**Background**

A rental firm hires out robots by the week to laboratories, warehouses and training centres. It needs a wheeled mobile robot with two arms and hands that can fetch, carry and shelve ordinary goods. Units travel by van, are set up by strangers and come back knocked and scratched.

**Goals**

- Each arm holds 2 kg at full reach, at least 900 mm from shoulder joint to knuckles.
- With the hand level, it serves a 1,900 mm shelf 500 mm ahead of the base, and a 300 mm platform 300 mm ahead.
- It drives in any direction without turning first, and travels at 1 m/s.
- Loaded, it climbs a 1:12 ramp and holds there without power.
- It stays upright on a 5 degree floor with 2 kg in each hand, in any pose.
- It works 10 hours on a charge at a mean 280 W, from 48 V. Batteries are changed without shutting down.

**Constraints**

- For transport: at most 1,350 mm high and 125 kg. With arms folded it passes an 800 mm doorway.
- Indoor, dry use.
- Hands and tools mount on an ISO 9409-1-31.5-4-M5 face.
- Emergency stop to IEC 60204-1, category 1, with a 22 mm button.
- A fitter must be able to replace any drive or damaged cover with hand tools.
- 100 robots a year, selling at about USD 60,000.
- The maker is a small machine-building shop. Tooling for the whole robot is held to USD 20,000, which rules out steel moulds for large covers. Two fitters do all the assembly.

## Design

**Low in the van, high at the shelf**

The transport height and the high shelf pull against each other. I put the shoulder axis 955 mm up. The arm measures 821 mm from shoulder to wrist when straight, and another 183 mm to the knuckles, so it reaches 1,004 mm.

The base with its front sensor reaches 297 mm ahead of that axis. To bring the knuckles 500 mm ahead of the base, with the wrist 50 mm above the 1,900 mm shelf, the shoulder must stand at 1,950 − √(821² − 614²) = 1,405 mm. The head adds 241 mm, so a shoulder fixed there breaks the 1,350 mm limit. The torso must therefore rise, by 450 mm at least. With 600 mm of lift the knuckles get √(821² − 395²) + 183 − 297 = 606 mm ahead.

A single sliding stage would need 600 mm of travel plus 288 mm over its two carriages, so 888 mm of rail. Between the lift's foot and the torso's floor there are 714 mm. I therefore nest three stages and give each moving one 300 mm. Four 600 mm rails run in eight carriages, 229 mm apart in each pair, and the carriages stay on their rails at both ends of travel.

A ball screw lifts the middle stage. Two wire ropes over a sheave on that stage lift the torso as far again. Torso, arms and payload come to about 45 kg and the middle stage to 7 kg, both estimates. The screw then carries (2 × 45 + 7) × 9.81 = 950 N. The servo gives 1.27 N m × 2.5 × 2π × 0.9 / 0.01 m = 1,790 N, and the torso rises at 150 mm/s. Each rope bears 3.6 kN and carries about 220 N. If the belt parts, the load turns the screw with about 1.4 N m, so a second brake of 3.2 N m sits on the screw itself.

The outer and middle stages are two milled side plates and two sheet webs each. A milled plate lets me cut both carriage seats in one pass. The inner stage is a 6063 extrusion with screw ports in its corners.

**Three wheels, and what they cost**

Driving in any direction needs either rollers on the wheels or steered wheels. I choose steered ones with plain polyurethane treads, which stand up to careless floors. Four modules would need suspension and two more actuators. Three always touch the floor, and the price settles it. The penalty is a triangular footprint, which I come back to below.

Each 100 mm wheel has an actuator inside its hub and turns at 270 rpm, so it does 1.4 m/s. Its brake slips at 3 N m, and three of them hold 3 × 3 / 0.05 = 180 N. A loaded robot, taken at 117 kg, pulls 95 N on a 1:12 ramp.

The floor plate is 7.94 mm mild steel. It weighs about 12 kg, and that is where I want weight. It is also cheap to cut.

**Arms from bought joints**

Designing gearboxes for 22 rotary joints a robot would swamp two fitters, so I buy complete hollow-shaft actuators in five frame sizes.

- **Shoulder:** the payload asks 2 × 9.81 × 0.97 = 19 N m and the arm's own weight about 36. That makes 55 N m against 70 rated. Getting up to speed adds 17, against a peak of 140.
- **Elbow and upper-arm roll:** the elbow needs about 22 N m against 26 rated. The roll uses the same actuator. With the elbow bent square it also carries the 6.5 kg beyond the elbow 42 mm off its axis, which makes about 25. That is the thinnest margin in the arm.
- **Output bearings:** a loaded arm speeding up tilts the shoulder's with about 80 N m, and it is rated for 90.

Shoulder swing and elbow each sit in a yoke of two milled cheeks, one driven and one on a thin ball bearing, so the actuator's bearing isn't left alone. The upper arm is a box 50 mm square near its hub with 3 mm walls, milled as two halves in 6061. Dowels keep the elbow's two bearings in line. A closed box resists twist, which an open channel doesn't.

The two wrist axes cross at one point, and the yaw actuator fills it. The pitch actuator therefore lies 100 mm back in the forearm and works the wrist by a crank of 21 mm radius. One rod would have a lever of only 21 × cos 80° = 3.6 mm at the end of the range, and 22 N m would load it with 6 kN. Two rods a quarter turn apart always leave one with at least 14.8 mm, so the load is 1.5 kN at most. Crank, rods and gimbal are 7075.

The structural arm pieces fit either side, one arm being the other turned over. This halves the set-ups at 100 robots a year.

**Covers that will be broken**

Rental units lose covers. At this volume a steel mould for each can't be paid for, so arm covers are printed in nylon and torso covers in PETG, then painted. The hood over the base is HDPE, rotationally moulded: it bends rather than cracks, and its mould sees no pressure. Besides that mould I allow an extrusion die for the inner stage and a mould for the treads. No other piece needs a mould or die of its own. Skirt and deck are aluminium sheet.

**Wires, power and stopping**

Two 48 V, 30 Ah packs drop into wells beside the column. They join through diodes, so one can come out while the other runs the robot. Together they hold 2,880 Wh, which at 280 W is 10.3 hours.

The column's wires climb a mast and follow the torso in an energy chain of 51 links. In the arms, wires pass through the hollow shafts, and at the wrist's pitch through a hollow trunnion. They are held at both sides of each joint. The shoulder's wires get 185 mm along its axis to twist in. Only a short strand at the wrist lies in the open, close against the yaw actuator.

The stop button trips a safety relay, whose signal makes the controller ramp the drives down. After 1.5 s the relay drops two contactors in series and the brakes close. Restart takes a separate reset.

**Building and mending it**

The wheel modules are built on the bench and dropped through the floor plate. The lift goes together from the inside out and is let down over its chain. Shoulder box and arms follow, each joint being threaded before the next goes on. Most covers come last, but the upper arm's go on before the elbow yoke, which then overlaps them. An actuator comes out by its screws once the links beyond it, and the lid, cover or spar half that shuts it in, are off. The screw's brake comes off from below, which frees the belt.

**Check against the brief**

- **Payload and reach:** 2 kg in the palm, with the knuckles at 1,004 mm. Met by calculation at every joint but the upper arm's roll: its 25 of 26 N m rests on estimates and leaves out the elbow's own actuator, so it must be worked out from weighed pieces, then tested. The shoulder bearing's margin and the hand's grip are to be tested.
- **Shelves:** about 600 mm ahead at 1,900 mm, and about 440 at 300 mm. Met.
- **Travel:** any direction, at 1.4 m/s. Met, but only with the lift down and the centre of mass a fifth of its height inside the wheels' triangle. Otherwise I hold it to 0.4 m/s.
- **Ramp:** the drives push with 3 × 5 / 0.05 = 300 N and the brakes hold 180 N, against 95 N. Climbing is met. The steering has no brakes, so whether the wheels keep their heading without power is to be tested; if they don't, it needs them.
- **Upright at 5 degrees in any pose:** met by calculation, with castors and both packs in. On the three wheels alone, with the lift raised, I estimate 8 degrees with both arms ahead, but 3.5 to 5 with one arm out sideways and 2 to 3.5 with both toward a rear corner. This is the price of three wheels. A shorter reach isn't "any pose", so a ball castor hangs under each rear corner, 5 mm clear of the floor and 211 mm outside the line between the wheels. The robot leans 5 / 211, or 1.4 degrees, before the castor bears, which makes 6.4 on that floor. Its centre of mass lies about (65 × 0.2 + 7 × 0.8 + 45 × 1.5) / 117 = 0.74 m up, so it moves 740 × tan 6.4° = 83 mm. One arm straight out, with the other's forearm folded across, adds (55 + 22) / (117 × 9.81) = 0.067 m. That makes 150 mm, and the edge from front wheel to castor lies at least 173 mm out. With one pack out it isn't met: the same sums give 89 + 75 mm, and the missing 12 kg adds 12 × 171 / 105 = 20, so 184. The lift must then be kept down, which nothing in the model enforces yet. Leaning lifts one wheel, and the brakes of the other two hold 2 × 3 / 0.05 = 120 N against 100 N. The loaded robot must still be tested on a 5 degree floor in its worst poses. While it drives, the controller shortens the reach sideways and rearward, to keep the weight on the wheels. The castors cost clearance over door sills. A ramp's foot taken straight rises 50 / 12 = 4.2 mm under them, which leaves 0.8 mm for the treads' squash and wear, still to be worked out; taken aslant, it can lift a wheel, and the other two still push 2 × 5 / 0.05 = 200 N against 95 N.
- **Running time:** 10.3 hours from new packs, drained fully. That is only 3 % to spare, which ageing soon takes, so 10 hours isn't shown. The packs must be larger, unless the buyer counts from new, and the time is to be tested. Either pack carries the robot alone, so changing them without shutting down is met. All drives at full power would ask 46 A of a 25 A supply, so combined moves are slowed.
- **Height:** 1123 + 38 + 35 = 1,196 mm. Met.
- **Mass:** 105 kg specified. My tally of pieces is nearer 113, so it must be weighed. Both are under 125.
- **Doorway:** 2 × (210 + 61) = 542 mm with upper arms hanging and forearms forward. Met.
- **Indoor, dry use:** met; its open vents suit nothing wetter.
- **Tool face:** met, with four M5 on a 31.5 mm circle, a 20 mm pilot and a 5 mm dowel hole. **Stop:** laid out to category 1 with a 22 mm button, but missed at full speed: slowing from 1.4 m/s at 0.9 m/s² takes 1.6 s, and power goes after 1.5. Speed must be held to 1.3 m/s or the relay's delay lengthened, then tested.
- **Repair with hand tools:** met by layout, though an upper-arm cover comes off only after the elbow yoke. The time it takes is to be tested.
- **Price and tooling:** not costed; quotes for both moulds and the die are needed before release, and a count of assembly hours for two fitters and 100 robots. Three wheel modules, shared arm pieces, bought joints, printed covers and the plain steel floor serve them.

design.py (build123d, millimetres) builds the pieces and their assembly, and ends with product, the parts list, where each made piece names the folder of its shop programs. Its other words: bodies: what moves as one, the first standing still; joins: how the copies of a body hold; joints: a tree, each at 0 in the pose drawn; stops: copies that meet at the end of a range; loops: pins that close a linkage; couples: gears, screws, belts and cables; followers: pushed along until they touch; cables: drawn only; order: each copy with the way it comes from, and how far; show: about six seconds of the product at work; yearly: how many are made in a year; spec: the ratings, loads, sizes and flows of such a product; drives: what moves each axis; tools: tool points with their payload; harnesses: wires and cables with their ends, holds and runs, cut to length. Part 1 of 6:

FILE: design.py
"""Two-arm wheeled robot: three steered wheels, a telescopic lift, two seven-axis arms with hands, a pan and tilt camera."""

import math
from bisect import bisect
from collections import defaultdict
from contextlib import contextmanager, nullcontext
from functools import cache
from itertools import accumulate
from types import SimpleNamespace as Sizes

from build123d import *


# ---- Stock and screws ----
GAUGE_16, GAUGE_14, GAUGE_13, GAUGE_12, GAUGE_11 = 1.52, 1.9, 2.28, 2.66, 3.04
PLATE_6, PLATE_8, PLATE_10, PLATE_13, PLATE_16 = 6.35, 7.94, 9.53, 12.7, 15.88
PITCH = {3: 0.5, 4: 0.7, 5: 0.8, 6: 1}
CLEARANCE = {3: 3.4, 4: 4.5, 5: 5.5, 6: 6.6}
COUNTERBORE = {3: 6.2, 4: 7.6, 5: 9.5, 6: 11}
COUNTERSINK = 6.72  # ISO 10642 M3
CAP_HEAD = {3: (5.5, 2.5), 4: (7, 3), 5: (8.5, 4), 6: (10, 5)}  # ISO 4762: head, key
BUTTON_HEAD = {3: (5.7, 2), 4: (7.6, 2.5), 5: (9.5, 3), 6: (10.5, 4)}  # ISO 7380: head, key
LEAD_IN, PILOT_PLAY, DOWEL_PLAY = 0.5, 0.06, 0.02
JOURNAL_GRIP, SEAT_GRIP, SLIP_FIT = 0.01, 0.02, 0.02  # one ring of each bearing is pressed (k5 or N7), the other slides (g6 or G7)
COVER_WALL, INSERT_DEPTH, TAPPING_PILOT, PRINT_PLAY, BARB = 2.5, 6, 2.3, 0.3, 0.8
CLINCH_HOLE, CLINCH_BODY = {3: 4.2, 4: 5.4, 5: 6.4}, {3: (6.3, 1.5), 4: (7.9, 2), 5: (8.7, 2)}
LINER_HOLE, HORN_HOLE, TRUNNION_HOLE = 8.1, 9.1, 11.1  # narrow holes in metal that a cable passes are lined with nylon tube
THIN_BEARING, BEARING_6902, BEARING_6802 = (40, 52, 7), (15, 28, 7), (15, 24, 5)  # bore, outside, width
BEARING_6801 = (12, 21, 5)
ROD_BUSH, SHEAVE_BUSH, PIN_PLAY = (8, 10, 4), (10.04, 14, 20), 0.04
MOUNT_HEIGHT, SADDLE_EAR, SADDLE_T, NUT_H = 3.5, 8, 2, 4.7

# ---- Actuators: five frame sizes with hollow shafts ----
PROUD, THREAD_DEPTH, DOWEL_HEIGHT = 2, 8.5, 2  # the output face stands PROUD of the case's face
REAR_COVER, BUSH = 10, Sizes(seat=9, over=2, long=4, grip=0.3)  # the shaft ends under a fixed cover, with a seat for a rubber cable bush
SIX, FOUR = range(30, 360, 60), range(45, 360, 90)
EIGHT = [22.5 + 45 * k for k in range(8)]
NINE = [a for a in range(30, 360, 30) if a % 120]
MINI_FIT = Sizes(name="Mini-Fit 2x2", wide=9.8, high=9.8, deep=9)
MICRO_FIT = Sizes(name="Micro-Fit 2x2", wide=7.1, high=7.1, deep=6)
NANO_FIT = Sizes(name="Nano-Fit 2x2", wide=6.2, high=6.7, deep=6)
JST_PA = Sizes(name="JST PA 2", wide=6.2, high=5.5, deep=4.5)
JST_PH = Sizes(name="JST PH 2", wide=6, high=4.7, deep=4.5)
U_FL = Sizes(name="U.FL", wide=3.2, high=3.2, deep=0.8)
HOME_PLUG = Sizes(name="JST GH 3", wide=5.2, high=4.4, deep=3)
LARGE = Sizes(d=96, length=44, block=12, bore=16, pilot=62, screw=4, case_r=42, case_at=EIGHT, out_d=46, out_r=18, out_at=NINE,
              dowel=4, dowel_at=(120, 240), plug=MINI_FIT, mouth=-34, inlet=14, ties=(-2, 12), nose=PROUD)
MEDIUM = Sizes(d=80, length=44, block=9, bore=14, pilot=50, screw=4, case_r=35, case_at=SIX, out_d=38, out_r=15, out_at=SIX,
               dowel=3, dowel_at=(120, 240), plug=MICRO_FIT, mouth=-29, inlet=12, ties=(8, 16), nose=PROUD)
SMALL = Sizes(d=57, length=44, block=8, bore=12, pilot=36, screw=3, case_r=24, case_at=FOUR, out_d=29, out_r=11, out_at=SIX,
              dowel=2.5, dowel_at=(120, 240), plug=NANO_FIT, mouth=-18, inlet=11, ties=(8,), nose=PROUD)
IN_WHEEL = Sizes(**vars(SMALL) | dict(block=12, plug=MINI_FIT, inlet=0, ties=()))  # it ends its chain, and has one larger socket
MINI = Sizes(d=44, length=34, block=7.6, bore=8, pilot=27, screw=3, case_r=18, case_at=(22.5, 157.5, 202.5, 337.5), out_d=23, out_r=8.5,
             out_at=FOUR, dowel=2, dowel_at=(90, 270), plug=NANO_FIT, mouth=-12, inlet=8.5, ties=(15,), nose=PROUD)
IN_WRIST = Sizes(d=52, length=53, block=7.6, bore=8, pilot=34, screw=3, case_r=22, case_at=SIX, out_d=26, out_r=10, out_at=FOUR,
                 dowel=2.5, dowel_at=(90, 270), plug=NANO_FIT, mouth=-13, inlet=9, ties=(14,), nose=8)  # 52 x 61 over its sockets

# ---- Base ----
BASE_HALF, BASE_FRONT, BASE_CORNER = 248, -275, 45
BASE_BACK = 410
BASE_MID, BASE_REACH = (BASE_FRONT + BASE_BACK) / 2, (BASE_BACK - BASE_FRONT) / 2
SKIRT_LOW, SKIRT_TOP, DECK_TOP, DECK_FLANGE, DECK_BEND = 62, 238, 240, 26, 3
FLOOR_LOW = 72
FLOOR_TOP, DECK_LOW = FLOOR_LOW + PLATE_8, DECK_TOP - GAUGE_12
FRAME_HALF, FRAME_REACH, FRAME_CORNER = BASE_HALF - GAUGE_14, BASE_REACH - GAUGE_14, BASE_CORNER - GAUGE_14
UPPER_ROW, LOWER_ROW = 224, FLOOR_LOW + PLATE_8 / 2
END_SCREWS = [(x, UPPER_ROW) for x in (-190, -88, 88, 190)] + [(x, LOWER_ROW) for x in (-190, 190)]
SIDE_SCREWS = [(25, UPPER_ROW), (255, UPPER_ROW), (25, LOWER_ROW), (195, LOWER_ROW)]  # from the seam, height
SPACER_D, SPACER_LONG, SPACER_SHORT, POST_D = 16, 50, 18, 20
DECK_POSTS = [(s * x, y) for s in (1, -1) for x, y in ((40, -235), (226, -104), (210, 360))]
CASTORS = [p for p in DECK_POSTS if p[1] > 0]  # under the rear corners, where the wheels' triangle leaves the robot without support
CASTOR = Sizes(gap=5, ball=22, tip=13, flange=45, rim=3, d=36, deep=20, stem=30, head=10)  # a ramp's foot, taken straight, rises 4.2 under it
CASTOR_LONG = FLOOR_LOW - CASTOR.gap - CASTOR.tip
RESISTOR, RESISTOR_AT, RESISTOR_SCREWS = (88, 48, 24), (0, 165), [(-35, -18.5), (35, 18.5)]
DECK_PASSES, PASS_D = [(70, -150), (-64, -150), (-62, -203)], 36
SENSOR, SENSOR_Z, SENSOR_SCREWS = (66, 54, 22), 189, [(-22, 0), (22, 0)]
HOOD_HALF, HOOD_FRONT, HOOD_CORNER, HOOD_EDGE, HOOD_WALL = 243, -270, 42, 6, 3.5
HOOD_BACK = -117  # hood and packs stay 25 clear of the moving column (ISO 13854, finger)
HOOD_RIDGE, HOOD_FALL, HOOD_RISE = 491, 32, 9.5  # the roof's height at the front, its angles sideways and rearward
SPINE_HALF, SPINE_BACK, SPINE_TOP, SPINE_SLOPE, SPINE_BLEND = 44, -188, 608, 35, 10
STOP_ALONG, STOP_HOLE, STOP_PLATE, STOP_PLATE_OFF = 34, 22.5, (66, 74), 14
RESET_Z, RESET_HOLE = 540, 16.5  # on the back of the spine
HOOD_BRACKETS, BRACKET_SCREWS, BRACKET_FOOT, BRACKET_SLOT = (-130, 130), (25, 55), 26, 16
CLEAT_Y, CLEAT_T, CLEAT_SCREWS = HOOD_FRONT + 19, 8, [(-50, 0), (50, 0)]
PACK, PACKS, TRAY_LIP = (116, 260, 228), [(171, 50), (-171, 50)], 25
TRAY_SCREWS = [(x, y) for x in (-35, 35) for y in (-85, 115)]
DOCK, DOCK_SCREWS, PACK_LUG = (56, 24, 22), [(-21, 0), (21, 0)], 143
DOCK_Y = (DOCK[1] - PACK[1]) / 2
POWER_BOARD, POWER_BOARD_AT, BOARD_INSET, BOARD_T, STANDOFF = (132, 112), (-153, -192), 5, 1.6, 10
CONTACTORS, CONTACTOR_EAR, CONTACTOR_STUD, CONTACTOR_H = [(125, -188), (185, -188)], 26, 10, 48
RELAY, RELAY_AT, RELAY_EAR = (99, 22.5, 70), (125, -240), 56

WHEEL_D, WHEEL_WIDE, RIM_D, TRAIL = 100, 36, 84, 10
DISH = Sizes(d=72, boss=38, deep=2)
FRONT_AXIS, REAR_AXIS = (183, -199), (0, 320)
NOSE = Vector(BASE_HALF - BASE_CORNER, BASE_FRONT + BASE_CORNER) - Vector(FRONT_AXIS)  # steering axis to the corner's centre
NOSE_TURN, NOSE_SCREW = math.degrees(math.atan2(NOSE.Y, NOSE.X)), 19
MODULES = {"left": (FRONT_AXIS, NOSE_TURN, 225), "right": ((-FRONT_AXIS[0], FRONT_AXIS[1]), 180 - NOSE_TURN, 135), "rear": (REAR_AXIS, 90, 180)}
WHEEL_WELL, MODULE_POST_R, MODULE_POST_AT = 127, 74, (103, 150, 210, 257)
MODULE_LOW = FLOOR_TOP + SPACER_LONG
BRIDGE_LOW, BRIDGE_POSTS = MODULE_LOW + PLATE_10 + SPACER_SHORT, [(-36, 50), (-36, -50)]
SLEW = Sizes(bore=35, d=95, wide=15, rollers=66, inner_r=22.5, outer_r=41.5, sunk=2)
SLEW_TOP, POST_SPIGOT = MODULE_LOW + SLEW.sunk, (10, 2.5)  # bored seats for the ring and both posts hold the gears' centres to 0.05
GEAR_MODULE, GEAR_TEETH, PINION_TEETH, GEAR_WIDE, GEAR_RISE, BACKLASH = 1.5, 64, 32, 10, 10, 0.06  # 31 W: 270 MPa on the flanks
GEAR_CENTRES = GEAR_MODULE * (GEAR_TEETH + PINION_TEETH) / 2
PINION_LONG = BRIDGE_LOW + PLATE_6 - PROUD - (SLEW_TOP + GEAR_RISE - 0.5)
CROWN_T, LEG_T, LEG_HALF, WHEEL_FACE, IDLER_LEG = 13, 8, 27, 12, 19
CROWN_LOW, MOTOR_LEG = SLEW_TOP - SLEW.wide - CROWN_T, WHEEL_FACE - SMALL.length
LEG_SCREWS, WHEEL_BACK_AT = (-18, 18), (20, 110, 250, 340)
MOTOR_COVER = Sizes(top=19, room=14, wall=1.6, edge=5, screws=[(7, 20), (7, -20)])
SLIP_D, SLIP_ROTOR, SLIP_R, SLIP_AT = 22, 12, 17.5, (0, 120, 240)
SLIP_FLOAT, DRIVE_PIN, GEAR_WEB = 1, (9.5, 2.4), 8  # the rotor floats in the gear, which turns it by a loose pin
HOME_R, HOME_AT, HOME_GAP, HOME_LONG = 36, 130, 1, 25  # a sensor finds one hole in the gear, and so tells the pinion's two turns apart

# ---- Lift ----
STROKE, TUBE_WALL, LAND_HALF, PORT_IN, BUFFER_H = 300, 2.5, 20, 7, 30
FOOT_TOP = MODULE_LOW + PLATE_16
STAGE_LOW = FOOT_TOP + BUFFER_H
RING_LOW = STAGE_LOW + PLATE_10 + BUFFER_H
RAIL = Sizes(long=600, wide=15, high=10, pitch=40, stack=16, car_long=58.8, car_wide=32, car_holes=25, car_span=229)
RAIL_SUNK, RAIL_SEAT = 1, (-RAIL.wide / 2, RAIL.wide / 2 + 1)  # rails lie so deep in milled seats, against one edge
CAR_SEAT = Sizes(deep=6.5, long=44, shoulder=1)  # a carriage's milled pad, from its side plate's outer face, and the edge that lines it up
SIDE_DEEP, SIDE_RIB, WEB_END, WEB_ROWS = 12, 10, 30, 6  # the two outer stages are each two milled side plates and two sheet webs
OUTER = Sizes(x=80, y=82, land=5.5, low=FOOT_TOP, top=845, cars=(536, 536 + RAIL.car_span), rail=None, stop=(48, STAGE_LOW + PLATE_10 + STROKE))
MIDDLE = Sizes(x=58.5, y=75, land=5.5, low=STAGE_LOW + PLATE_10, top=OUTER.top, cars=(566, 566 + RAIL.car_span), rail=498,
               stop=(-48, RING_LOW + PLATE_6 + STROKE))
INNER = Sizes(x=37, y=68, land=6, low=RING_LOW + PLATE_6, top=860, cars=(), rail=532, stop=None)
STOP_BAR, STOP_LONG, STOP_SCREWS, STOP_TAB, CAP_T, CABLE_ENTRY, ENTRY_D = 16, 50, (8, 42), (14, 58), 4, (-52, 15), 24
FOOT_HALF, FOOT_POSTS = 106, [(x, y) for x in (-68, 68) for y in (-94, 94)]
SPANNER_WINDOW = (-32, 52, FOOT_TOP - 10, FOOT_TOP + 16, 5)  # to the ropes' lock nuts
FOOT_BUFFERS, STAGE_BUFFERS = [(42, 0), (-42, 0)], [(40, 16), (-40, -16)]
BALL = Sizes(d=16, lead=10, long=400, nut_d=28, nut_r=19, journal=12, end=10, block_d=36, block_r=22, flange=10)
BELT_Z, BELT_CENTRES, BIG_PULLEY, SMALL_PULLEY = MODULE_LOW - 21.5, 160.7, 78.4, 30.7  # HTD 5M: 500 long, 50 and 20 teeth
SERVO = Sizes(side=60, long=150, pilot=50, bolt_r=35, shaft=14, seat=7, take_up=3)  # it slides either way to tension the belt
SCREW_KEY, SERVO_KEY = Sizes(side=3, shaft=1.8, hub=1.4), Sizes(side=5, shaft=3, hub=2.3)  # DIN 6885 A, and the depths of its ways
BRAKE, BRAKE_PLATE = Sizes(d=71, high=16, bolt_r=32, bolts_at=(90, 210, 330), hub=20), (156, 64, 4.76)
BRAKE_PLATE_SCREWS = [(x, y) for x in (-68, 68) for y in (-22, 22)]
SHEAVE_Z, SHEAVE_Y, SHEAVE_R, SHEAVE_WIDE, ROPE_OFF, POST_BAR = 640, -44, 25, 20, 6, (20, 35)
KEEPER_Z, KEEPER_SCREWS = SHEAVE_Z + SHEAVE_R + 2.7, [(0, -14), (0, 14)]
ROPES_Y, ANCHOR_Z, STUD_TOP, POST_SCREWS = (SHEAVE_Y - ROPE_OFF, SHEAVE_Y + ROPE_OFF), MODULE_LOW + 2, 34, (-9, 9)
MAST_AT, MAST_BAR, MAST_TOP, MAST_SCREWS, MAST_HEAD_T = (0, 58), (20, 10), 625, [(-5, 0), (5, 0)], 6
CHAIN = Sizes(r=25, pitch=20, links=51, high=12.5, wide=23, room=(10, 16), bar=9, y=38)
CHAIN_END = Sizes(high=13.5, wide=28, long=24, screws=[(-11, 19), (11, 19)], tongue=-3.4, tie=15)
MOVING_END = (TUBE_WALL - INNER.x + CHAIN_END.high / 2, CHAIN.y, 835)  # its strand lies along the inner tube's wall
FIXED_END = (MOVING_END[0] + 2 * CHAIN.r, CHAIN.y, 622)
CHAIN_BEND = (MOVING_END[0] + CHAIN.r, (MOVING_END[2] + FIXED_END[2] + math.pi * CHAIN.r - CHAIN.links * CHAIN.pitch) / 2)  # x, z
LOOP_HOLE = (-22, CHAIN.y)
COVER_HALF, COVER_FRONT, COVER_BACK, COVER_LOW, COVER_FLANGE = 87.5, -90, 90, 270, 22
SLEEVE = Sizes(wall=2, play=0.4, high=75, travel=25, pin_z=85, pin_y=(-25, 25), pin_long=6)  # it floats so far either way in the cover
PANEL_HALF, PANEL_SCREW_X, PANEL_ROWS, BELLY_ROW = 85, 74, (348, 576, 845), 629

# ---- Torso and neck ----
SHOULDER_Z, SHOULDER_X = 955, 210
BOX_HALF, BOX_DEEP, BOX_LOW, BOX_TOP = COVER_HALF - GAUGE_16, 78, INNER.top + PLATE_13, 1030
BOX_SCREW_X, BOX_SCREW_Y, HANG_Y = BOX_HALF - PLATE_10 / 2, (-48, 48), (-25, 25)
SHELL_SCREWS = [(y, z) for y in (-64, 64) for z in (-62, 62)]  # about the shoulder's axis
TRAY_ROWS, BELLY_SIDE = (-45, 45), [(-45, 762), (45, 762)]
TORSO_HALF, TORSO_LOW, TORSO_CREASE, TORSO_BROW, TORSO_TOP, TORSO_EDGE = 94, 585, 781, 1056, 1079, 8
WAIST_HALF, WAIST_FRONT = 90.5, -94.5
CHEST_FRONT, CHEST_BACK, HAT_DEEP, NECK_WELL = -165, 96.5, 60, 90
NECK_Y, SEAM_STEP = -60, 1045  # the neck stands forward, so that the camera sees past the brow to 61 degrees down
VENTS, VENT = range(-146, -95, 10), (4, 80)  # air comes in at both sides of the computer
HAT_HALF, HAT_TOP, HAT_EDGE, HAT_SCREWS = 73, 1120, 13, [(-65, 1095), (65, 1095)]
SCREEN, SCREEN_Z = (148, 222), 919
SCREEN_TABS = [(x, y) for x in (-60, 60) for y in (-121, 121)]
GRILLE_D, GRILLE_PITCH, GRILLE_COUNT, GRILLE_DOWN = 8, (12.2, 14.8), (6, 3), 51
SPEAKER_HOLES, FAN_HOLES, BOSS_H = 42, 50, 8
COMPUTER, COMPUTER_Z, COMPUTER_HOLES, COOLER_Z = (110, 110, 56), 938, 70, 44
HUB_BOARD, HUB_BOARD_Z = (124, 100), 940
CABLE_POST, CABLE_POST_SCREWS, CABLE_POST_FOOT, CABLE_POST_LOOP = (-40, 10), [(0, -11), (0, 11)], 5, 28  # for the left arm's link
NECK_POSTS, PAN_LOW = [(-48, 0), (48, 0)], BOX_TOP + PLATE_6 + SPACER_LONG
TILT_Z, TILT_FACE, TURRET_HALF, CAP_HALF, CAP_R = 1123, 23, 27, 29.5, 25.5
BRACKET_IN, BRACKET_OUT, BRACKET_DEEP, BRACKET_TOP, TILT_PIVOT = 30.5, 37.5, 12.5, 38, 8
CAMERA, CAMERA_SCREWS, CAMERA_LEAD, LENS_X = (173, 34, 35), [(-14, 0), (14, 0)], 33.5, 68
CAMERA_PORT = 23  # a coaxial socket in its underside, which the bracket shields

# ---- Arms ----
SWING, FLEXION, FOREARM_ROLL, WRIST_PITCH = 16, 104.7, 18, 26
ELBOW, WRIST, CRANK_AT, CRANK_R = (408, 42), 412, 312, 21
CRANK_PINS = (135, -135)  # two rods a quarter turn apart: the better lever is never under 14 mm, so 22 N m is 1.6 kN at most
COLLAR_END, COLLAR_D, COLLAR_SEAT, COLLAR_PILOT, COLLAR_BOLT_R = 137.5, 154, 146, 120, 67
WALL_M4, WALL_M3, SEAT = 9, 7, {4: 4.5, 3: 3}  # walls that carry actuators, and what is left under their screws
DRUM_R, DRUM_FACE, OUTPUT_Z, LID_T, LID_R = 56, 38, 31, 5, 52
RING_D, RING_FIT, RING_FROM, RING_TO, RING_DEEP, RING_SCREW_AT = 114, 102, -72, -62, 8, range(0, 360, 36)
CHEEK_IN, CHEEK_OUT = 41, 59
SHOULDER_YOKE = Sizes(drive=LARGE, roll=MEDIUM, r=61, face=((0, 0, 44), (120, 0, 9)), bevel=35, foot=58, end=88, end_half=49, gap=24, foot_z=24,
                      tongue=((27, 5), (104, 27, 20), (134, 15, 3)), flat=49, facet=(96, 0.33), bolt=5, bolt_at=(34.5, 34.5),
                      housing_d=112, seam=134, step_d=87, seat=139.5, wall=WALL_M4, hub=44, hub_long=30)
ELBOW_YOKE = Sizes(drive=MEDIUM, roll=SMALL, r=55, face=((0, 0, 26), (62, 0, 11)), bevel=30, foot=61, end=80, end_half=37, gap=12, foot_z=19,
                   tongue=((22, 5), (99, 12, 5)), flat=39, facet=(84, 0.78), bolt=4, bolt_at=(22, 28),
                   housing_d=84, seam=113, step_d=62, seat=130.5, wall=WALL_M3, hub=32, hub_long=15)
WINDOW, WINDOW_HOLE, INLAY_T = ((81, 0, 15), (108, 0, 6)), (77.5, 18), 2
ELBOW_CAP = ((0, 0, 24.5), (62, 0, 9.5))
SEAM_DEEP, SEAM_HALF = 0.5, 22
CLIP_T, CLIP_BARB, CLIP_LEAD = 2, 2, 4  # the shrouds' snap arms bend 1 %
ELBOW_VENT_R, ELBOW_VENT_AT = (55, 60), (204, 218, 232)
SPAR_WALL, LUG_R, LUG_T, ELBOW_DRUM, ELBOW_COVER = 3, 6, 10, 44, 59
UPPER_LUGS = [(170, 30), (170, -30), (290, 28.5), (290, -30), (408, 91), (454, 25)]
SPAR_DOWEL, UPPER_DOWELS, FORE_DOWELS = (4, 12), [(210, 30), (363, -14)], [(207, 23.5), (347, -17)]  # they keep both halves' bearings on one axis
UPPER_COVER_SCREWS = [(205, -16), (335, -8)]
FORE_LUGS = [(160, 23.5), (160, -23.5), (255, 23.5), (255, -23.5)]
FORE_POST, FORE_DRUM, CRANK_FACE = (358, -16), 32, 18
FORE_COVER_SCREWS, TONGUE_SCREWS = [(162, -13)], [(388, 7), (391, -20)]
ROD_LOW, ROD_T, PIN_SUNK, EAR_IN, EAR_OUT, EAR_SLOT = 31, 4, 1.3, 36.5, 42.5, (376, -3)
ROD_EYE, ROD_SHANK, ROD_BOW, ROD_RAMP = 14.5, 8, 7.5, 29
# A rod's pin is tightened to 4 N m, 4.5 kN. Its shoulder bears on 30 mm2 at 150 MPa, and the drive's peak bends it with 4.7 N m, which adds
# and takes 112: the seat stays shut, at half of what 7075 bears
EAR_WALL, EAR_STEP, EAR_BOSS, EAR_DOWEL = Sizes(y=33.4, half=11, r=3.8), 3, 17, (3, 8)
GIMBAL = Sizes(r=28.5, half=10, heel=-21, tail=-21, toe=-11, rear=11, seat=19, front=26, top=30.5, room_low=-31, low=-36, shank=14)
YAW_OUT = GIMBAL.seat + IN_WRIST.nose
YAW_CAP = Sizes(high=10.5, wall=1.5, edge=4.5, screws=[(0, 20.5), (0, -20.5)], head=3.5)
BAR = Sizes(r=14.5, half=9, long=60, thick=8.5, edge=3, lip=5, lip_from=38.5, head=4)  # the lips pass the gimbal's arms at full yaw
BRIDGE = Sizes(start=31, end=-25, low=-5.5, top=3, screws=(42.5, 51))  # it lies off centre, to pass the ear at full yaw
BRIDGE_MID, WAY = (BRIDGE.low + BRIDGE.top) / 2, Sizes(wide=5, deep=6)  # the groove for the hand's wires
GRIP = Sizes(bore=2.3, d=WAY.wide + BUSH.grip, long=6, start=19)  # a rubber sleeve, pressed into that groove
BUMPER = Sizes(end=-36, thick=11, lip=4, screw=41, head=3)
FLANGE_FROM, FLANGE_FACE, FLANGE_D = 56, 62, 52
FLANGE_BOLT_R, FLANGE_PILOT, FLANGE_BOSS, FLANGE_DOWEL = 15.75, 20, (40, 6), (5, 10)  # ISO 9409-1-31.5-4-M5
ADAPTER_D, ADAPTER_T, CUFF_SCREWS, CUFF_SCREW_X, CUFF_FACE = 44, 10, (0, 100, 260), 11, 24.3  # the hand goes on one way only
CUFF_DEEP = FLANGE_BOSS[1] + ADAPTER_T
COVER_CUT, TONGUE_TIP = 372, (414, 0, 18)
# Cover sections: along the link, from and to across it, half depth, fullness
UPPER_ROWS = [(135, -56, 56, 56, 2), (176, -55, 57, 55, 2), (210, -54, 58, 54, 2.1), (240, -52, 55, 52, 2.1), (272, -49, 48, 49, 2.2),
              (304, -44, 39, 45, 2.4), (322, -40, 36, 42, 2.6), (342, -35, 40, 39, 2.8), (370, -28, 56, 36, 3), (398, -19, 64, 34, 3),
              (416, -11, 64, 33, 3)]
FORE_ROWS = [(114, -45, 45, 45, 2), (135, -48, 48, 48, 2), (165, -50, 50, 50, 2.1), (195, -48, 48, 48, 2.2), (225, -44, 44, 45, 2.4),
             (254, -41, 41, 43, 2.7), (285, -48, 48, 50, 3.5), (315, -50, 50, 52, 4), (345, -45, 45, 52, 4), (375, -38, 38, 52, 4),
             (405, -34, 34, 52, 4), (436, -30, 30, 51, 4)]
PALM_ROWS = [(0, -26, 26, 26, 2), (16, -26, 26, 25, 2), (28, -26, 26, 22, 2.3), (48, -36, 36, 18, 3.5), (80, -38, 38, 16, 5), (113, -39, 39, 14, 5)]
KNUCKLE, FINGERS, FINGER_CURL = 121, {"index": 28.5, "middle": 9.5, "ring": -9.5, "little": -28.5}, 85
FINGER_R, PHALANX, FINGERTIP, TIP_CURL = 7.5, 36, 34.5, 73
LINK_ROOT, LINK_TIP = (4.5, 48), (5, -55)  # the link's pins from the knuckle and from the middle joint: radius, angle
THUMB_AT, THUMB_LEAN, THUMB_ROOT = (52, 27, -10), 14, 58
THUMB_SWING, THUMB_BEND = 90, 80  # swung and bent so far, the thumb meets the index finger tip to tip at a curl of 66


# ---- Sketches and features ----
def sin(angle):
    return math.sin(math.radians(angle))


def cos(angle):
    return math.cos(math.radians(angle))


def tan(angle):
    return math.tan(math.radians(angle))


def polar(r, angles, about=(0, 0)):
    return [(about[0] + r * cos(a), about[1] + r * sin(a)) for a in angles]


def corners(x, y, about=(0, 0)):
    return [(about[0] + i * x, about[1] + j * y) for i, j in ((1, 1), (-1, 1), (-1, -1), (1, -1))]


def board_holes(size, about=(0, 0)):
    return corners(size[0] / 2 - BOARD_INSET, size[1] / 2 - BOARD_INSET, about)


def facing(origin, z_dir, x_dir):
    return Location(Plane(origin, x_dir, z_dir))


CENTRE = [(0, 0)]
UP, DOWN, OUT, BACK = (0, 0, 1), (0, 0, -1), (1, 0, 0), (-1, 0, 0)
ALONG_X = Plane.YZ  # sketch (y, z), depth x
ALONG_Y = Plane.ZX  # sketch (z, x), depth y
FRONTAL = Plane.XZ  # sketch (x, z), depth -y


def closed(turns):
    """A sketch of corners (one point) and arcs (three points), joined by straight lines."""
    edges = []
    for turn, following in zip(turns, turns[1:] + turns[:1]):
        if len(turn) > 1:
            edges.append(Edge.make_three_point_arc(*turn))
        if (Vector(turn[-1]) - Vector(following[0])).length > 1e-6:
            edges.append(Edge.make_line(turn[-1], following[0]))
    face = Face(Wire(edges))
    return Sketch([face if face.normal_at().Z > 0 else -face])


def outline(*points):
    """A closed outline through corners (x, y) or (x, y, radius)."""
    turns = []
    for before, here, after in zip(points[-1:] + points[:-1], points, points[1:] + points[:1]):
        at, r = Vector(here[:2]), here[2] if len(here) > 2 else 0
        u, v = (Vector(before[:2]) - at).normalized(), (Vector(after[:2]) - at).normalized()
        half = u.get_angle(v) / 2
        turns.append([at + u * r / tan(half), at + (u + v).normalized() * (r / sin(half) - r), at + v * r / tan(half)] if r else [at])
    return closed(turns)


def hull(*circles, grow=0):
    """The outline of a band round circles (x, y, radius), anticlockwise."""
    pairs = list(zip(circles, circles[1:] + circles[:1]))
    out = [math.degrees(math.atan2(b[1] - a[1], b[0] - a[0]) - math.acos((a[2] - b[2]) / math.dist(a[:2], b[:2]))) for a, b in pairs]
    return closed([polar(b[2] + grow, (start, start + (end - start) % 360 / 2, end), b) for (_, b), start, end in zip(pairs, out, out[1:] + out[:1])])


def rect(x0, x1, y0, y1, r=0):
    (x0, x1), (y0, y1) = sorted((x0, x1)), sorted((y0, y1))
    return outline((x0, y0, r), (x1, y0, r), (x1, y1, r), (x0, y1, r))


def centred(wide, high, r=0, at=(0, 0)):
    return rect(at[0] - wide / 2, at[0] + wide / 2, at[1] - high / 2, at[1] + high / 2, r)


def discs(d, points=CENTRE):
    with BuildSketch() as sketch:
        with Locations(*points):
            Circle(d / 2)
    return sketch.sketch


def hexagon(flats):
    return outline(*polar(flats / 2 / cos(30), range(0, 360, 60)))


def blended(sketch, r, hollow=True):
    """Rounds the sharp hollow corners of an outline, or with hollow=False those of a pocket, as a cutter leaves them."""
    face, ways = sketch.face(), defaultdict(Vector)
    for edge in face.edges():
        for vertex in edge.vertices():
            ways[vertex] += edge % 0 if (edge @ 0 - Vector(vertex)).length < 1e-3 else -(edge % 1)
    sharp = [v for v, way in ways.items() if way.length > 0.05 and face.is_inside(Vector(v) + way.normalized() * 0.1) != hollow]
    return Sketch([face.fillet_2d(r, sharp)])


def pad(sketch, start, end, on=Plane.XY, mode=Mode.ADD):
    extrude(on.offset(start) * sketch, end - start, dir=on.z_dir, mode=mode)


def pocket(sketch, start, end, on=Plane.XY):
    pad(sketch, start, end, on, Mode.SUBTRACT)


def holes(points, d, start, end, on=Plane.XY):
    pocket(discs(d, points), start, end, on)


def section_of(profile):
    """The half section (radius, z) of a profile of (diameter, z) or (diameter, z, chamfer)."""
    flat, points = [Vector(p[0] / 2, p[1]) for p in profile], []
    for k, p in enumerate(profile):
        beside = (flat[k - 1], flat[(k + 1) % len(flat)])
        points += [flat[k] + (other - flat[k]).normalized() * p[2] for other in beside] if len(p) > 2 else [flat[k]]
    return [(p.X, p.Y) for p in points]


def turned(profile, at=(0, 0), on=Plane.XY, mode=Mode.ADD):
    place = on.location * Pos(*at)
    revolve(place * Rot(90, 0, 0) * outline(*section_of(profile)), Axis(place.position, on.z_dir), mode=mode)


def seat(d, mouth, floor, at=(0, 0), on=Plane.XY):
    """A fine bore with a lead-in at its mouth."""
    lead = math.copysign(LEAD_IN, floor - mouth)
    turned([(0, mouth), (d + 2 * LEAD_IN, mouth), (d, mouth + lead), (d, floor), (0, floor)], at, on, Mode.SUBTRACT)


def spigot(d, root, tip, at=(0, 0), on=Plane.XY):
    turned([(0, root), (d, root), (d, tip, LEAD_IN), (0, tip)], at, on)


def tapped(points, size, mouth, end, on=Plane.XY):
    """Blind threads, drilled three pitches deeper."""
    holes(points, size - PITCH[size], mouth, end + math.copysign(3 * PITCH[size], end - mouth), on)
    holes(points, size, mouth, end, on)


def counterbored(points, size, mouth, head, end, on=Plane.XY):
    holes(points, CLEARANCE[size], head, end, on)
    holes(points, COUNTERBORE[size], mouth, head, on)


def radial(angle, z):
    """A plane on the z axis whose depth runs outward at that angle."""
    return Plane((0, 0, z), (0, 0, 1), (cos(angle), sin(angle), 0))


def case_mount(unit, wall, place):
    """Pilot bore and screw holes in the wall that carries an actuator; place is its output face."""
    on = Plane(place).offset(-unit.nose)
    seat(unit.pilot, 0, wall, on=on)
    counterbored(polar(unit.case_r, unit.case_at), unit.screw, wall, SEAT[unit.screw], 0, on)


def output_mount(unit, head, mouth, place=Location()):
    """Screw and dowel holes in the piece that an actuator turns; place is its output face."""
    on = Plane(place)
    holes(polar(unit.out_r, unit.out_at), CLEARANCE[unit.screw], 0, head, on)
    if mouth > head:
        holes(polar(unit.out_r, unit.out_at), COUNTERBORE[unit.screw], head, mouth, on)
    holes(polar(unit.out_r, unit.dowel_at), unit.dowel + DOWEL_PLAY, 0, mouth if mouth < 9 else DOWEL_HEIGHT + 1.5, on)


def gear_outline(teeth):
    """Involute teeth of 20 degrees, the first on +x."""
    r = GEAR_MODULE * teeth / 2
    base, root, tip = r * cos(20), r - 1.25 * GEAR_MODULE, r + GEAR_MODULE

    def half(at):
        roll = math.acos(min(base / at, 1))
        return 90 / teeth + math.degrees(tan(20) - math.radians(20) - math.tan(roll) + roll - BACKLASH / 2 / r)

    return closed([[polar(at, [360 * k / teeth - way * half(at)])[0] for at in (root, r, tip)[::way]] for k in range(teeth) for way in (1, -1)])


def angle_section(x, y, leg_x, leg_y, t, r):
    """A right-angle bend in sheet: its outer corner at (x, y), its legs signed."""
    i, j = math.copysign(t, leg_x), math.copysign(t, leg_y)
    return outline((x, y, r + t), (x + leg_x, y), (x + leg_x, y + j), (x + i, y + j, r), (x + i, y + leg_y), (x, y + leg_y))


# ---- Sculpted covers ----
def cover_section(x, y0, y1, deep, power, low):
    """A rounded section across x. With low it is the upper half only, closed at that height."""
    y, half, arcs = (y0 + y1) / 2, (y1 - y0) / 2, []
    for high in (deep, -deep) if low is None else (deep - low,):
        fine = [Vector(x, y + half * math.copysign(abs(cos(a)) ** (2 / power), cos(a)), (low or 0) + high * round(sin(a), 9) ** (2 / power))
                for a in (k / 2 for k in range(361))]
        run = [0, *accumulate((b - a).length for a, b in zip(fine, fine[1:]))]
        spots = [(bisect(run, run[-1] * k / 12) - 1, run[-1] * k / 12) for k in range(1, 12)]
        points = [fine[0], *(fine[i] + (fine[i + 1] - fine[i]) * ((s - run[i]) / (run[i + 1] - run[i])) for i, s in spots), fine[-1]]
        ways = [Vector(0, 0, math.copysign(run[-1] / 12, way * high)) for way in (1, -1)]
        arcs.append(Edge.make_spline(points, ways, parameters=list(range(13)), scale=False))
    return Wire(arcs if low is None else [arcs[0], Edge.make_line((x, y0, low), (x, y1, low))])


def evenly(rows, count=24):
    """Rows at even steps, on curves through the given rows that never overshoot them."""
    rates = [[(v - u) / (b[0] - a[0]) for u, v in zip(a, b)] for a, b in zip(rows, rows[1:])]
    slopes = [rates[0], *([2 * p * q / (p + q) if p * q > 0 else 0 for p, q in zip(a, b)] for a, b in zip(rates, rates[1:])), rates[-1]]
    for i in range(count):
        x = rows[0][0] + (rows[-1][0] - rows[0][0]) * i / (count - 1)
        k = min(bisect([r[0] for r in rows], x), len(rows) - 1) - 1
        h = rows[k + 1][0] - rows[k][0]
        t = (x - rows[k][0]) / h
        yield [(1 + 2 * t) * (1 - t) ** 2 * a + t * (1 - t) ** 2 * h * p + t * t * (3 - 2 * t) * b + t * t * (t - 1) * h * q
               for a, b, p, q in zip(rows[k], rows[k + 1], slopes[k], slopes[k + 1])]


def sculpted(rows, wall=0, low=0):
    """A smooth body along x through the rows; with wall, the room inside it, open at both ends."""
    rows = [[x, y0 + wall, y1 - wall, deep - wall, power] for x, y0, y1, deep, power in rows]
    if wall:
        rows[0][0], rows[-1][0], low = rows[0][0] - 1, rows[-1][0] + 1, -1
    return Solid.make_loft([cover_section(*row, low) for row in evenly(rows)])


def mirrored(shape):
    with BuildPart() as other:
        add(shape.mirror(Plane.XY))
    return other.part


# ---- Arm pieces ----
COLLAR_LONG = COLLAR_END - BOX_HALF
PITCH_FACE = COLLAR_END - WALL_M4 + PROUD
HUB_FROM = SHOULDER_X + RING_FROM - PITCH_FACE
COLLAR_PROFILE = [(114, -4), (COLLAR_PILOT - PILOT_PLAY, -4, LEAD_IN), (COLLAR_PILOT - PILOT_PLAY, 0), (COLLAR_SEAT, 0), (COLLAR_SEAT, 8.5),
                  (COLLAR_D, 8.5, 0.5), (COLLAR_D, 31), (124, 48), (120, COLLAR_LONG), (LARGE.pilot, COLLAR_LONG),
                  (LARGE.pilot, COLLAR_LONG - WALL_M4, LEAD_IN), (100, COLLAR_LONG - WALL_M4), (114, 33)]
SHOULDER_HUB_PROFILE = [(LARGE.bore, 0), (58, 0, LEAD_IN), (58, HUB_FROM), (RING_FIT - PILOT_PLAY, HUB_FROM),
                        (RING_FIT - PILOT_PLAY, HUB_FROM + RING_DEEP, LEAD_IN), (46, HUB_FROM + RING_DEEP, 1), (46, 5), (LARGE.bore, 5, 1)]
LID_PROFILE = [(THIN_BEARING[1] - SEAT_GRIP, 0, LEAD_IN), (2 * DRUM_R, 0, 0.5), (2 * DRUM_R, LID_T), (LARGE.d + 1 - PILOT_PLAY, LID_T),
               (LARGE.d + 1 - PILOT_PLAY, WALL_M4, LEAD_IN), (49, WALL_M4), (49, THIN_BEARING[2]), (THIN_BEARING[1] - SEAT_GRIP, THIN_BEARING[2])]


def make_shoulder_collar():
    with BuildPart() as collar:
        turned(COLLAR_PROFILE)
        counterbored(polar(LARGE.case_r, LARGE.case_at), 4, COLLAR_LONG, COLLAR_LONG - WALL_M4 + SEAT[4], COLLAR_LONG - WALL_M4)
        tapped(polar(COLLAR_BOLT_R, SIX), 5, 0, 13)
    return collar.part


def make_shoulder_hub():
    with BuildPart() as hub:
        turned(SHOULDER_HUB_PROFILE)
        output_mount(LARGE, 5, 5)
        for angle in RING_SCREW_AT:
            tapped(CENTRE, 3, RING_FIT / 2, RING_FIT / 2 - 7, radial(angle + 90, HUB_FROM + RING_DEEP / 2))
    return hub.part


def ring_plane(angle):
    return Plane((RING_FROM + RING_DEEP / 2, 0, 0), (1, 0, 0), (0, cos(angle), sin(angle)))


def make_shoulder_housing():
    back = LID_T - DRUM_FACE
    with BuildPart() as housing:
        pad(closed([[(RING_TO, RING_D / 2 + 0.3)], [(RING_TO, -RING_D / 2 - 0.3)], polar(DRUM_R, (-90, 0, 90))]), back, DRUM_FACE)
        pad(discs(RING_D), RING_FROM, RING_TO, ALONG_X)
        seat(RING_FIT, RING_FROM, RING_FROM + RING_DEEP, on=ALONG_X)
        seat(LARGE.d + 1, back, OUTPUT_Z - PROUD)
        case_mount(LARGE, WALL_M4, Pos(0, 0, OUTPUT_Z))
        pocket(rect(-16, 16, -27, 12, 8), RING_FROM, -44, ALONG_X)  # cable way
        tapped(polar(LID_R, FOUR), 3, back, back + 8)
        for angle in RING_SCREW_AT:
            turned([(0, RING_FIT / 2 - 1), (CLEARANCE[3], RING_FIT / 2 - 1), (CLEARANCE[3], (RING_D + CLEARANCE[3] - COUNTERSINK) / 2),
                    (COUNTERSINK, RING_D / 2), (0, RING_D / 2)], on=ring_plane(angle), mode=Mode.SUBTRACT)
    return housing.part


def make_shoulder_lid():
    with BuildPart() as lid:
        turned(LID_PROFILE)
        holes(polar(LID_R, FOUR), CLEARANCE[3], 0, LID_T)
    return lid.part


def yoke_side(yoke):
    """Where a cheek's straight side leaves its round end."""
    angle = math.degrees(math.atan2(yoke.end_half, yoke.end) + math.acos(yoke.r / math.hypot(yoke.end, yoke.end_half)))
    return polar(yoke.r, [angle])[0]


def yoke_half(yoke, x):
    x0, y0 = yoke_side(yoke)
    return y0 + (yoke.end_half - y0) * (x - x0) / (yoke.end - x0)


def cheek(yoke):
    """A bevelled cheek with two feet that the roll housing bolts to, and a tongue that lies on the housing's flat."""
    side = [(yoke.end, yoke.end_half), (-yoke.r, yoke_half(yoke, -yoke.r), yoke.r)]
    tongue = [*yoke.tongue[:0:-1], (yoke.end, *yoke.tongue[0])]
    both = lambda half: outline(*half, *[(p[0], -p[1], *p[2:]) for p in half[::-1]])
    drop, (corner, taper) = CHEEK_OUT - yoke.foot_z, yoke.facet
    with BuildPart() as blank:
        pad(both(side), yoke.foot_z, CHEEK_OUT)
        pad(both(tongue + side), yoke.flat, CHEEK_OUT)
        pocket(rect(-70, yoke.foot, -70, 70), 0, CHEEK_IN)
        pocket(rect(0, yoke.end, -yoke.gap, yoke.gap), 0, min(CHEEK_IN, yoke.flat))
        extrude(Pos(0, 0, yoke.foot_z) * hull(*yoke.face, grow=drop / tan(yoke.bevel)), drop, taper=90 - yoke.bevel, mode=Mode.INTERSECT)
        for way in (1, -1):
            split(bisect_by=Plane((yoke.foot, 0, corner), z_dir=(taper, way, 1)), keep=Keep.BOTTOM)
        tapped([(way * yoke.bolt_at[0], yoke.bolt_at[1]) for way in (1, -1)], yoke.bolt, yoke.end, yoke.end - 12, ALONG_X)
    return blank.part


def journal():
    """A cheek's boss, which runs in the thin-section bearing."""
    pad(discs(THIN_BEARING[0] + 3), DRUM_FACE, CHEEK_IN)
    spigot(THIN_BEARING[0] - SLIP_FIT, DRUM_FACE, OUTPUT_Z)


def cheek_window():
    pocket(hull(*WINDOW), CHEEK_OUT - INLAY_T, CHEEK_OUT)
    holes([(WINDOW_HOLE[0], 0)], WINDOW_HOLE[1], CHEEK_IN, CHEEK_OUT)
    x = SHOULDER_YOKE.end  # a seam crosses the face where the roll housing begins
    pocket(outline((x - SEAM_DEEP, CHEEK_OUT), (x, CHEEK_OUT - SEAM_DEEP), (x + SEAM_DEEP, CHEEK_OUT)), -SEAM_HALF, SEAM_HALF, FRONTAL)


def make_shoulder_drive_cheek():
    with BuildPart() as plate:
        add(cheek(SHOULDER_YOKE))
        spigot(LARGE.out_d + 2, CHEEK_IN, OUTPUT_Z)
        cheek_window()
        output_mount(LARGE, 9, CHEEK_OUT - OUTPUT_Z, Pos(0, 0, OUTPUT_Z))
        pocket(discs(LARGE.bore + 2) + rect(0, 40, -4, 4) + rect(28, 80, -7, 7, 4), OUTPUT_Z, CHEEK_OUT - 5)  # cable way
    return plate.part


def make_shoulder_idler_cheek():
    with BuildPart() as plate:
        add(cheek(SHOULDER_YOKE))
        journal()
        cheek_window()
        holes(CENTRE, 30, OUTPUT_Z, CHEEK_OUT - 5)
    return plate.part


def make_window_plug():
    with BuildPart() as plug:
        pad(hull(*WINDOW, grow=-PRINT_PLAY), -INLAY_T, 0)
        reach, d = CHEEK_IN - CHEEK_OUT - PRINT_PLAY, WINDOW_HOLE[1]
        turned([(d - 3, -INLAY_T), (d - PRINT_PLAY, -INLAY_T), (d - PRINT_PLAY, reach), (d + 2 * BARB, reach), (d - 1, reach - 3), (d - 3, reach - 3)],
               (WINDOW_HOLE[0], 0))
        for way in (1, -1):  # leaves two snap legs
            pocket(rect(WINDOW_HOLE[0] + way * 3, WINDOW_HOLE[0] + way * 12, -12, 12), -INLAY_T, reach - 3)
    return plug.part


def make_elbow_cheek():
    with BuildPart() as plate:
        add(cheek(ELBOW_YOKE))
        journal()
        pocket(hull(*ELBOW_CAP), CHEEK_OUT - GAUGE_16, CHEEK_OUT)
        output_mount(MEDIUM, 13, CHEEK_OUT - OUTPUT_Z, Pos(0, 0, OUTPUT_Z))
        holes(CENTRE, MEDIUM.bore, OUTPUT_Z, CHEEK_OUT)
        pocket(discs(43) + rect(0, 68, -6, 6, 5), OUTPUT_Z + 13, CHEEK_OUT)  # cable way under the cap
        pocket(rect(58, 77, -6, 6, 5), ELBOW_YOKE.flat, CHEEK_OUT - 7)
    return plate.part


def make_elbow_cap():
    with BuildPart() as cap:
        pad(hull(*ELBOW_CAP, grow=-0.3), 0, GAUGE_16)
    return cap.part


def shroud(yoke):
    """Closes one side of a yoke between the cheeks; its barbs catch behind their feet."""
    x0, x1, high = yoke.foot + 0.5, yoke.end - PRINT_PLAY, yoke.foot_z - PRINT_PLAY
    y0, y1, catch, tip = yoke_half(yoke, x0), yoke_half(yoke, x1), yoke.gap - PRINT_PLAY, yoke.gap - CLIP_LEAD
    with BuildPart() as clip:
        pad(outline((x0, y0 - 1), (x1, y1 - 1), (x1, y1), (x0, y0)), -high, high)
        pad(outline((x0, y0), (x1, y1), (x1, y1 + 1.2), (x0, y0 + 1.2)), -high - 1.5, high + 1.5)
        for way in (1, -1):
            pad(outline((x0, tip), (x1, tip), (x1, y1), (x0, y0)), way * (high - CLIP_T), way * high)
            pad(outline((tip, way * high), (catch, way * high), (catch, way * (yoke.foot_z + CLIP_BARB))), x0, x1, ALONG_X)
    return clip.part


def make_shoulder_shroud():
    return shroud(SHOULDER_YOKE)


def make_elbow_shroud():
    return shroud(ELBOW_YOKE)


def roll_profile(yoke):
    floor, seam = yoke.seat - yoke.end, yoke.seam - yoke.end
    return [(yoke.roll.d + 1, 0, LEAD_IN), (yoke.housing_d, 0, 2), (yoke.housing_d, seam, 0.5), (yoke.step_d, seam),
            (yoke.step_d, floor + yoke.wall, 1), (yoke.roll.pilot, floor + yoke.wall), (yoke.roll.pilot, floor, LEAD_IN), (yoke.roll.d + 1, floor)]


def roll_housing(yoke):
    floor, unit = yoke.seat - yoke.end, yoke.roll
    with BuildPart() as housing:
        turned(roll_profile(yoke))
        for way in (1, -1):
            pocket(rect(way * yoke.flat, way * 70, -40, 40), 0, floor)
        counterbored(polar(unit.case_r, unit.case_at), unit.screw, floor + yoke.wall, floor + SEAT[unit.screw], floor)
        counterbored(corners(*yoke.bolt_at[::-1]), yoke.bolt, yoke.seam - yoke.end, 20, 0)
    return housing.part


def make_upper_roll_housing():
    return roll_housing(SHOULDER_YOKE)


def make_forearm_roll_housing():
    return roll_housing(ELBOW_YOKE)


def hub_screws(yoke):
    """The screws that fix a spar half to its hub, at the corners of its face. By friction they hold 160 N m in the upper arm, 58 in the forearm."""
    return corners(yoke.hub_long / 4, yoke.hub / 2 - 1.5 * yoke.roll.screw, (yoke.seat + PROUD + yoke.wall + yoke.hub_long / 2, 0))


def spar_hub(yoke):
    long = yoke.wall + yoke.hub_long
    with BuildPart() as hub:
        pad(centred(yoke.hub, yoke.hub - PILOT_PLAY, 2), yoke.wall, long)
        spigot(yoke.roll.out_d + 2, yoke.wall, 0)
        holes(CENTRE, yoke.roll.bore, 0, long)
        output_mount(yoke.roll, yoke.wall, long)
        for way in (1, -1):
            tapped([(y, x - yoke.seat - PROUD) for x, y in hub_screws(yoke)], yoke.roll.screw, way * yoke.hub / 2,
                   way * (yoke.hub / 2 - 2 * yoke.roll.screw - 0.5), ALONG_X)
    return hub.part


def make_upper_hub():
    return spar_hub(SHOULDER_YOKE)


def make_forearm_hub():
    return spar_hub(ELBOW_YOKE)

DOWEL_TIGHT, DOWEL_FREE = SPAR_DOWEL[0] - SEAT_GRIP, SPAR_DOWEL[0] + DOWEL_PLAY


def lugs(plan, points, inward):
    """The parting face: a spar's plan with a lug round each screw and dowel."""
    for point in points:
        root = Vector(point) + (Vector(inward(point)) - Vector(point)).normalized() * 3 * LUG_R
        plan += hull((*point, LUG_R), (root.X, root.Y, 2.5 * LUG_R))
    return blended(plan, 5)


def upper_spar(way):
    """One half of the upper arm's box spar, on the side of z that way gives."""
    yoke = SHOULDER_YOKE
    start, inner = yoke.seat + PROUD + yoke.wall, yoke.hub / 2
    outer = inner + SPAR_WALL
    beam = lambda half, x: outline((x, -half), (305, -half, 60), (ELBOW[0], 27 - half), (ELBOW[0], half + 8), (325, half - 3, 60),
                                   (240, half, 60), (x, half))
    plan = blended(beam(outer, start) + discs(2 * ELBOW_DRUM, [ELBOW]), 10)
    room = beam(inner, start - 20) + discs(MEDIUM.d + 1, [ELBOW]) - [hull((x, y, 5), (x, y - 20, 16)) for x, y in UPPER_COVER_SCREWS]
    with BuildPart() as half:
        pad(plan, 0, way * outer)
        pad(lugs(plan, UPPER_LUGS + UPPER_DOWELS, lambda p: (p[0], 0) if p[0] < 380 else ELBOW), 0, way * LUG_T)
        pad(discs(2 * ELBOW_DRUM, [ELBOW]), 0, way * DRUM_FACE)
        pocket(blended(room, 5, hollow=False), 0, way * inner)
        holes([ELBOW], MEDIUM.d + 1, 0, way * (OUTPUT_Z - PROUD))
        holes(hub_screws(yoke) + UPPER_COVER_SCREWS, CLEARANCE[4], 0, way * outer)
        holes(UPPER_LUGS, 4 if way > 0 else CLEARANCE[4], 0, way * LUG_T)
        holes(UPPER_DOWELS, DOWEL_TIGHT if way > 0 else DOWEL_FREE, 0, way * LUG_T)
    return half.part


def make_upper_spar_drive_half():
    with BuildPart() as half:
        add(upper_spar(1))
        case_mount(MEDIUM, WALL_M4, Pos(*ELBOW, OUTPUT_Z) * Rot(0, 0, 210))
    return half.part


def make_upper_spar_idler_half():
    with BuildPart() as half:
        add(upper_spar(-1))
        holes([ELBOW], THIN_BEARING[1] - 3, 0, -DRUM_FACE)
        seat(THIN_BEARING[1] - SEAT_GRIP, -DRUM_FACE, -OUTPUT_Z, ELBOW)
    return half.part


@cache
def upper_shell():
    barrel = lambda wall: [(0, -bool(wall)), (2 * (ELBOW_COVER - wall), -bool(wall)), (2 * (ELBOW_COVER - wall), CHEEK_IN - 1 - wall, 3 - wall / 2),
                           (0, CHEEK_IN - 1 - wall)]
    with BuildPart() as shell:
        add(sculpted(UPPER_ROWS))
        turned(barrel(0), ELBOW)
        add(sculpted(UPPER_ROWS, COVER_WALL), mode=Mode.SUBTRACT)
        turned(barrel(COVER_WALL), ELBOW, mode=Mode.SUBTRACT)
        holes([ELBOW], 2 * ELBOW_DRUM + 0.6, 0, CHEEK_IN)
        pocket(closed([polar(r, ELBOW_VENT_AT[::way], ELBOW) for r, way in zip(ELBOW_VENT_R, (1, -1))]), 20, CHEEK_IN)
        add(bosses(UPPER_ROWS, UPPER_COVER_SCREWS, 13, SHOULDER_YOKE.hub / 2 + SPAR_WALL))
    return shell.part


def bosses(rows, points, d, foot):
    """Bosses that stand on a spar and end inside a cover's wall."""
    with BuildPart() as posts:
        pad(discs(d, points), foot, 70)
        add(sculpted(rows, COVER_WALL / 2), mode=Mode.INTERSECT)
    return posts.part


@cache
def make_left_upper_front_cover():
    foot = SHOULDER_YOKE.hub / 2 + SPAR_WALL
    with BuildPart() as cover:
        add(upper_shell())
        holes(UPPER_COVER_SCREWS, 5, foot, foot + INSERT_DEPTH + 3)
    return cover.part


@cache
def make_right_upper_rear_cover():
    foot = SHOULDER_YOKE.hub / 2 + SPAR_WALL
    with BuildPart() as cover:
        add(upper_shell())
        counterbored(UPPER_COVER_SCREWS, 4, 70, foot + 4, foot)
    return cover.part


def make_right_upper_front_cover():
    return mirrored(make_left_upper_front_cover())


def make_left_upper_rear_cover():
    return mirrored(make_right_upper_rear_cover())


EAR_SCREWS, EAR_DOWELS = corners(EAR_WALL.half, EAR_WALL.y, (CRANK_AT, 0)), [(CRANK_AT, way * EAR_WALL.y) for way in (1, -1)]


def ear_foot():
    return hull(*[(*p, EAR_WALL.r) for p in EAR_SCREWS])


def forearm_spar(way, drum_face, drum_floor):
    """One half of the forearm's box spar, with the drum of the wrist's actuator, and one ear or the walls for it."""
    yoke, crank = ELBOW_YOKE, [(CRANK_AT, 0)]
    start, inner = yoke.seat + PROUD + yoke.wall, yoke.hub / 2
    outer = inner + SPAR_WALL
    post = rect(CRANK_AT + 26, COVER_CUT - 4, -25, -8, 3)
    drum = discs(2 * FORE_DRUM, crank) + rect(CRANK_AT, COVER_CUT - 4, -25, -8, 3)
    drum = blended(drum + ear_foot() if way > 0 else drum, 7)
    plan = blended(rect(start, CRANK_AT, -outer, outer) + drum, 7)
    room = rect(start - 20, CRANK_AT, -inner, inner) - [hull((x, y, 4), (x, y - 14, 5)) for x, y in FORE_COVER_SCREWS]
    with BuildPart() as half:
        pad(plan, 0, way * outer)
        pad(lugs(plan, FORE_LUGS + FORE_DOWELS[:1], lambda p: (p[0], 0)), 0, way * LUG_T)
        pad(drum, 0, way * drum_face)
        if way > 0:
            for y in (EAR_WALL.y, -EAR_WALL.y):
                pad(hull((CRANK_AT - EAR_WALL.half, y, EAR_WALL.r), (CRANK_AT + EAR_WALL.half, y, EAR_WALL.r)), 0, EAR_IN)
        else:
            pad(post, 0, -EAR_OUT)
            pad(hull((CRANK_AT, 0, FORE_DRUM), (391, -19, 6), (WRIST, 0, BEARING_6802[1] / 2 + 2)), -EAR_IN, -EAR_OUT)
        pocket(blended(room, 3.5, hollow=False), 0, way * inner)
        holes(crank, SMALL.d + 1, 0, way * drum_floor)
        holes(hub_screws(yoke), CLEARANCE[3], 0, way * outer)
        holes(FORE_LUGS, 4 if way > 0 else CLEARANCE[4], 0, way * LUG_T)
        tapped(FORE_COVER_SCREWS, 3, way * outer, way * (outer - 8))
    return half.part


def make_forearm_spar_drive_half():
    with BuildPart() as half:
        add(forearm_spar(1, CRANK_FACE - PROUD + WALL_M3, CRANK_FACE - PROUD))
        case_mount(SMALL, WALL_M3, Pos(CRANK_AT, 0, CRANK_FACE))
        tapped([FORE_POST], 4, 0, 12)
        holes(FORE_DOWELS, DOWEL_TIGHT, 0, EAR_IN)
        tapped(EAR_SCREWS, 3, EAR_IN, EAR_IN - 8.5)
        holes(EAR_DOWELS, EAR_DOWEL[0] - SEAT_GRIP, EAR_IN + EAR_STEP - EAR_DOWEL[1] - 1.5, EAR_IN)
    return half.part


def make_wrist_ear():
    """Bridges the crank and the rods, and carries the bearing that takes their force."""
    with BuildPart() as ear:
        beam = hull((CRANK_AT - 8, -23, 6), (391, -19, 6), (WRIST, 0, EAR_BOSS), (391, 19, 6), (CRANK_AT - 8, 23, 6))
        pad(blended(beam + ear_foot(), 3.5), EAR_IN, EAR_IN + EAR_STEP)
        pad(beam, EAR_IN, EAR_OUT)
        pad(discs(2 * EAR_BOSS, [(WRIST, 0)]), EAR_IN, EAR_IN + BEARING_6902[2] + 1.2)
        holes([(WRIST, 0)], BEARING_6902[1] - 3, EAR_IN, EAR_OUT + 5)
        seat(BEARING_6902[1] - SEAT_GRIP, EAR_IN, EAR_IN + BEARING_6902[2], (WRIST, 0))
        holes(TONGUE_SCREWS, 3, EAR_IN, EAR_OUT)
        holes(EAR_SCREWS, CLEARANCE[3], EAR_IN, EAR_OUT)
        holes(EAR_DOWELS, EAR_DOWEL[0] + DOWEL_PLAY, EAR_IN, EAR_OUT)
    return ear.part


def make_forearm_spar_cable_half():
    with BuildPart() as half:
        add(forearm_spar(-1, EAR_OUT, EAR_IN))
        pocket(rect(CRANK_AT - 56, CRANK_AT + 50, -8, 12, 7), 0, -EAR_IN)
        pocket(centred(22, 9, 4.4, EAR_SLOT), -EAR_IN, -EAR_OUT)
        counterbored([FORE_POST], 4, -EAR_OUT, -20, 0)
        holes(FORE_DOWELS, DOWEL_FREE, 0, -LUG_T)
        holes([(WRIST, 0)], BEARING_6802[1] - 3, -EAR_IN, -EAR_OUT)
        seat(BEARING_6802[1] - SEAT_GRIP, -EAR_IN, -EAR_IN - BEARING_6802[2], (WRIST, 0))
        holes(TONGUE_SCREWS, 3, -EAR_IN, -EAR_OUT)
    return half.part


@cache
def make_forearm_rod_cover():
    foot = ELBOW_YOKE.hub / 2 + SPAR_WALL
    with BuildPart() as cover:
        add(sculpted(FORE_ROWS))
        add(sculpted(FORE_ROWS, COVER_WALL), mode=Mode.SUBTRACT)
        pocket(rect(COVER_CUT, 450, -60, 60) - hull((COVER_CUT - 20, 0, 36), TONGUE_TIP), -2, 60)
        add(bosses(FORE_ROWS, FORE_COVER_SCREWS, 10, foot))
        add(bosses(FORE_ROWS, TONGUE_SCREWS, 9, EAR_OUT))
        counterbored(FORE_COVER_SCREWS, 3, 60, foot + 24, foot)
        counterbored(TONGUE_SCREWS, 3, 60, EAR_OUT + 3, EAR_OUT)
    return cover.part


def make_forearm_cable_cover():
    return mirrored(make_forearm_rod_cover())


def make_wrist_crank():
    top, pins = GIMBAL.top - CRANK_FACE, polar(CRANK_R, CRANK_PINS)
    with BuildPart() as crank:
        pad(hull((0, 0, 16), *[(*pin, 6) for pin in pins]), WALL_M3 - PROUD + 0.5, top)
        spigot(SMALL.out_d, top, 0)
        output_mount(SMALL, 7, top)
        holes(pins, 5, 0, top)
        holes(pins, ROD_BUSH[0], top - PIN_SUNK, top)
    return crank.part


def make_push_rod():
    long = WRIST - CRANK_AT
    flank = lambda y: [(0, y), (ROD_RAMP, y + ROD_BOW, 40), (long - ROD_RAMP, y + ROD_BOW, 40), (long, y)]
    with BuildPart() as rod:  # bowed, to pass the other rod's eye at the ends of the range
        pad(blended(outline(*flank(-ROD_SHANK / 2), *flank(ROD_SHANK / 2)[::-1]) + discs(ROD_EYE, [(0, 0), (long, 0)]), 7), 0, ROD_T)
        holes([(0, 0), (long, 0)], ROD_BUSH[1] - SEAT_GRIP, 0, ROD_T)
    return rod.part


YAW_FACE = facing((0, YAW_OUT, 0), (0, 1, 0), (0, 0, -1))
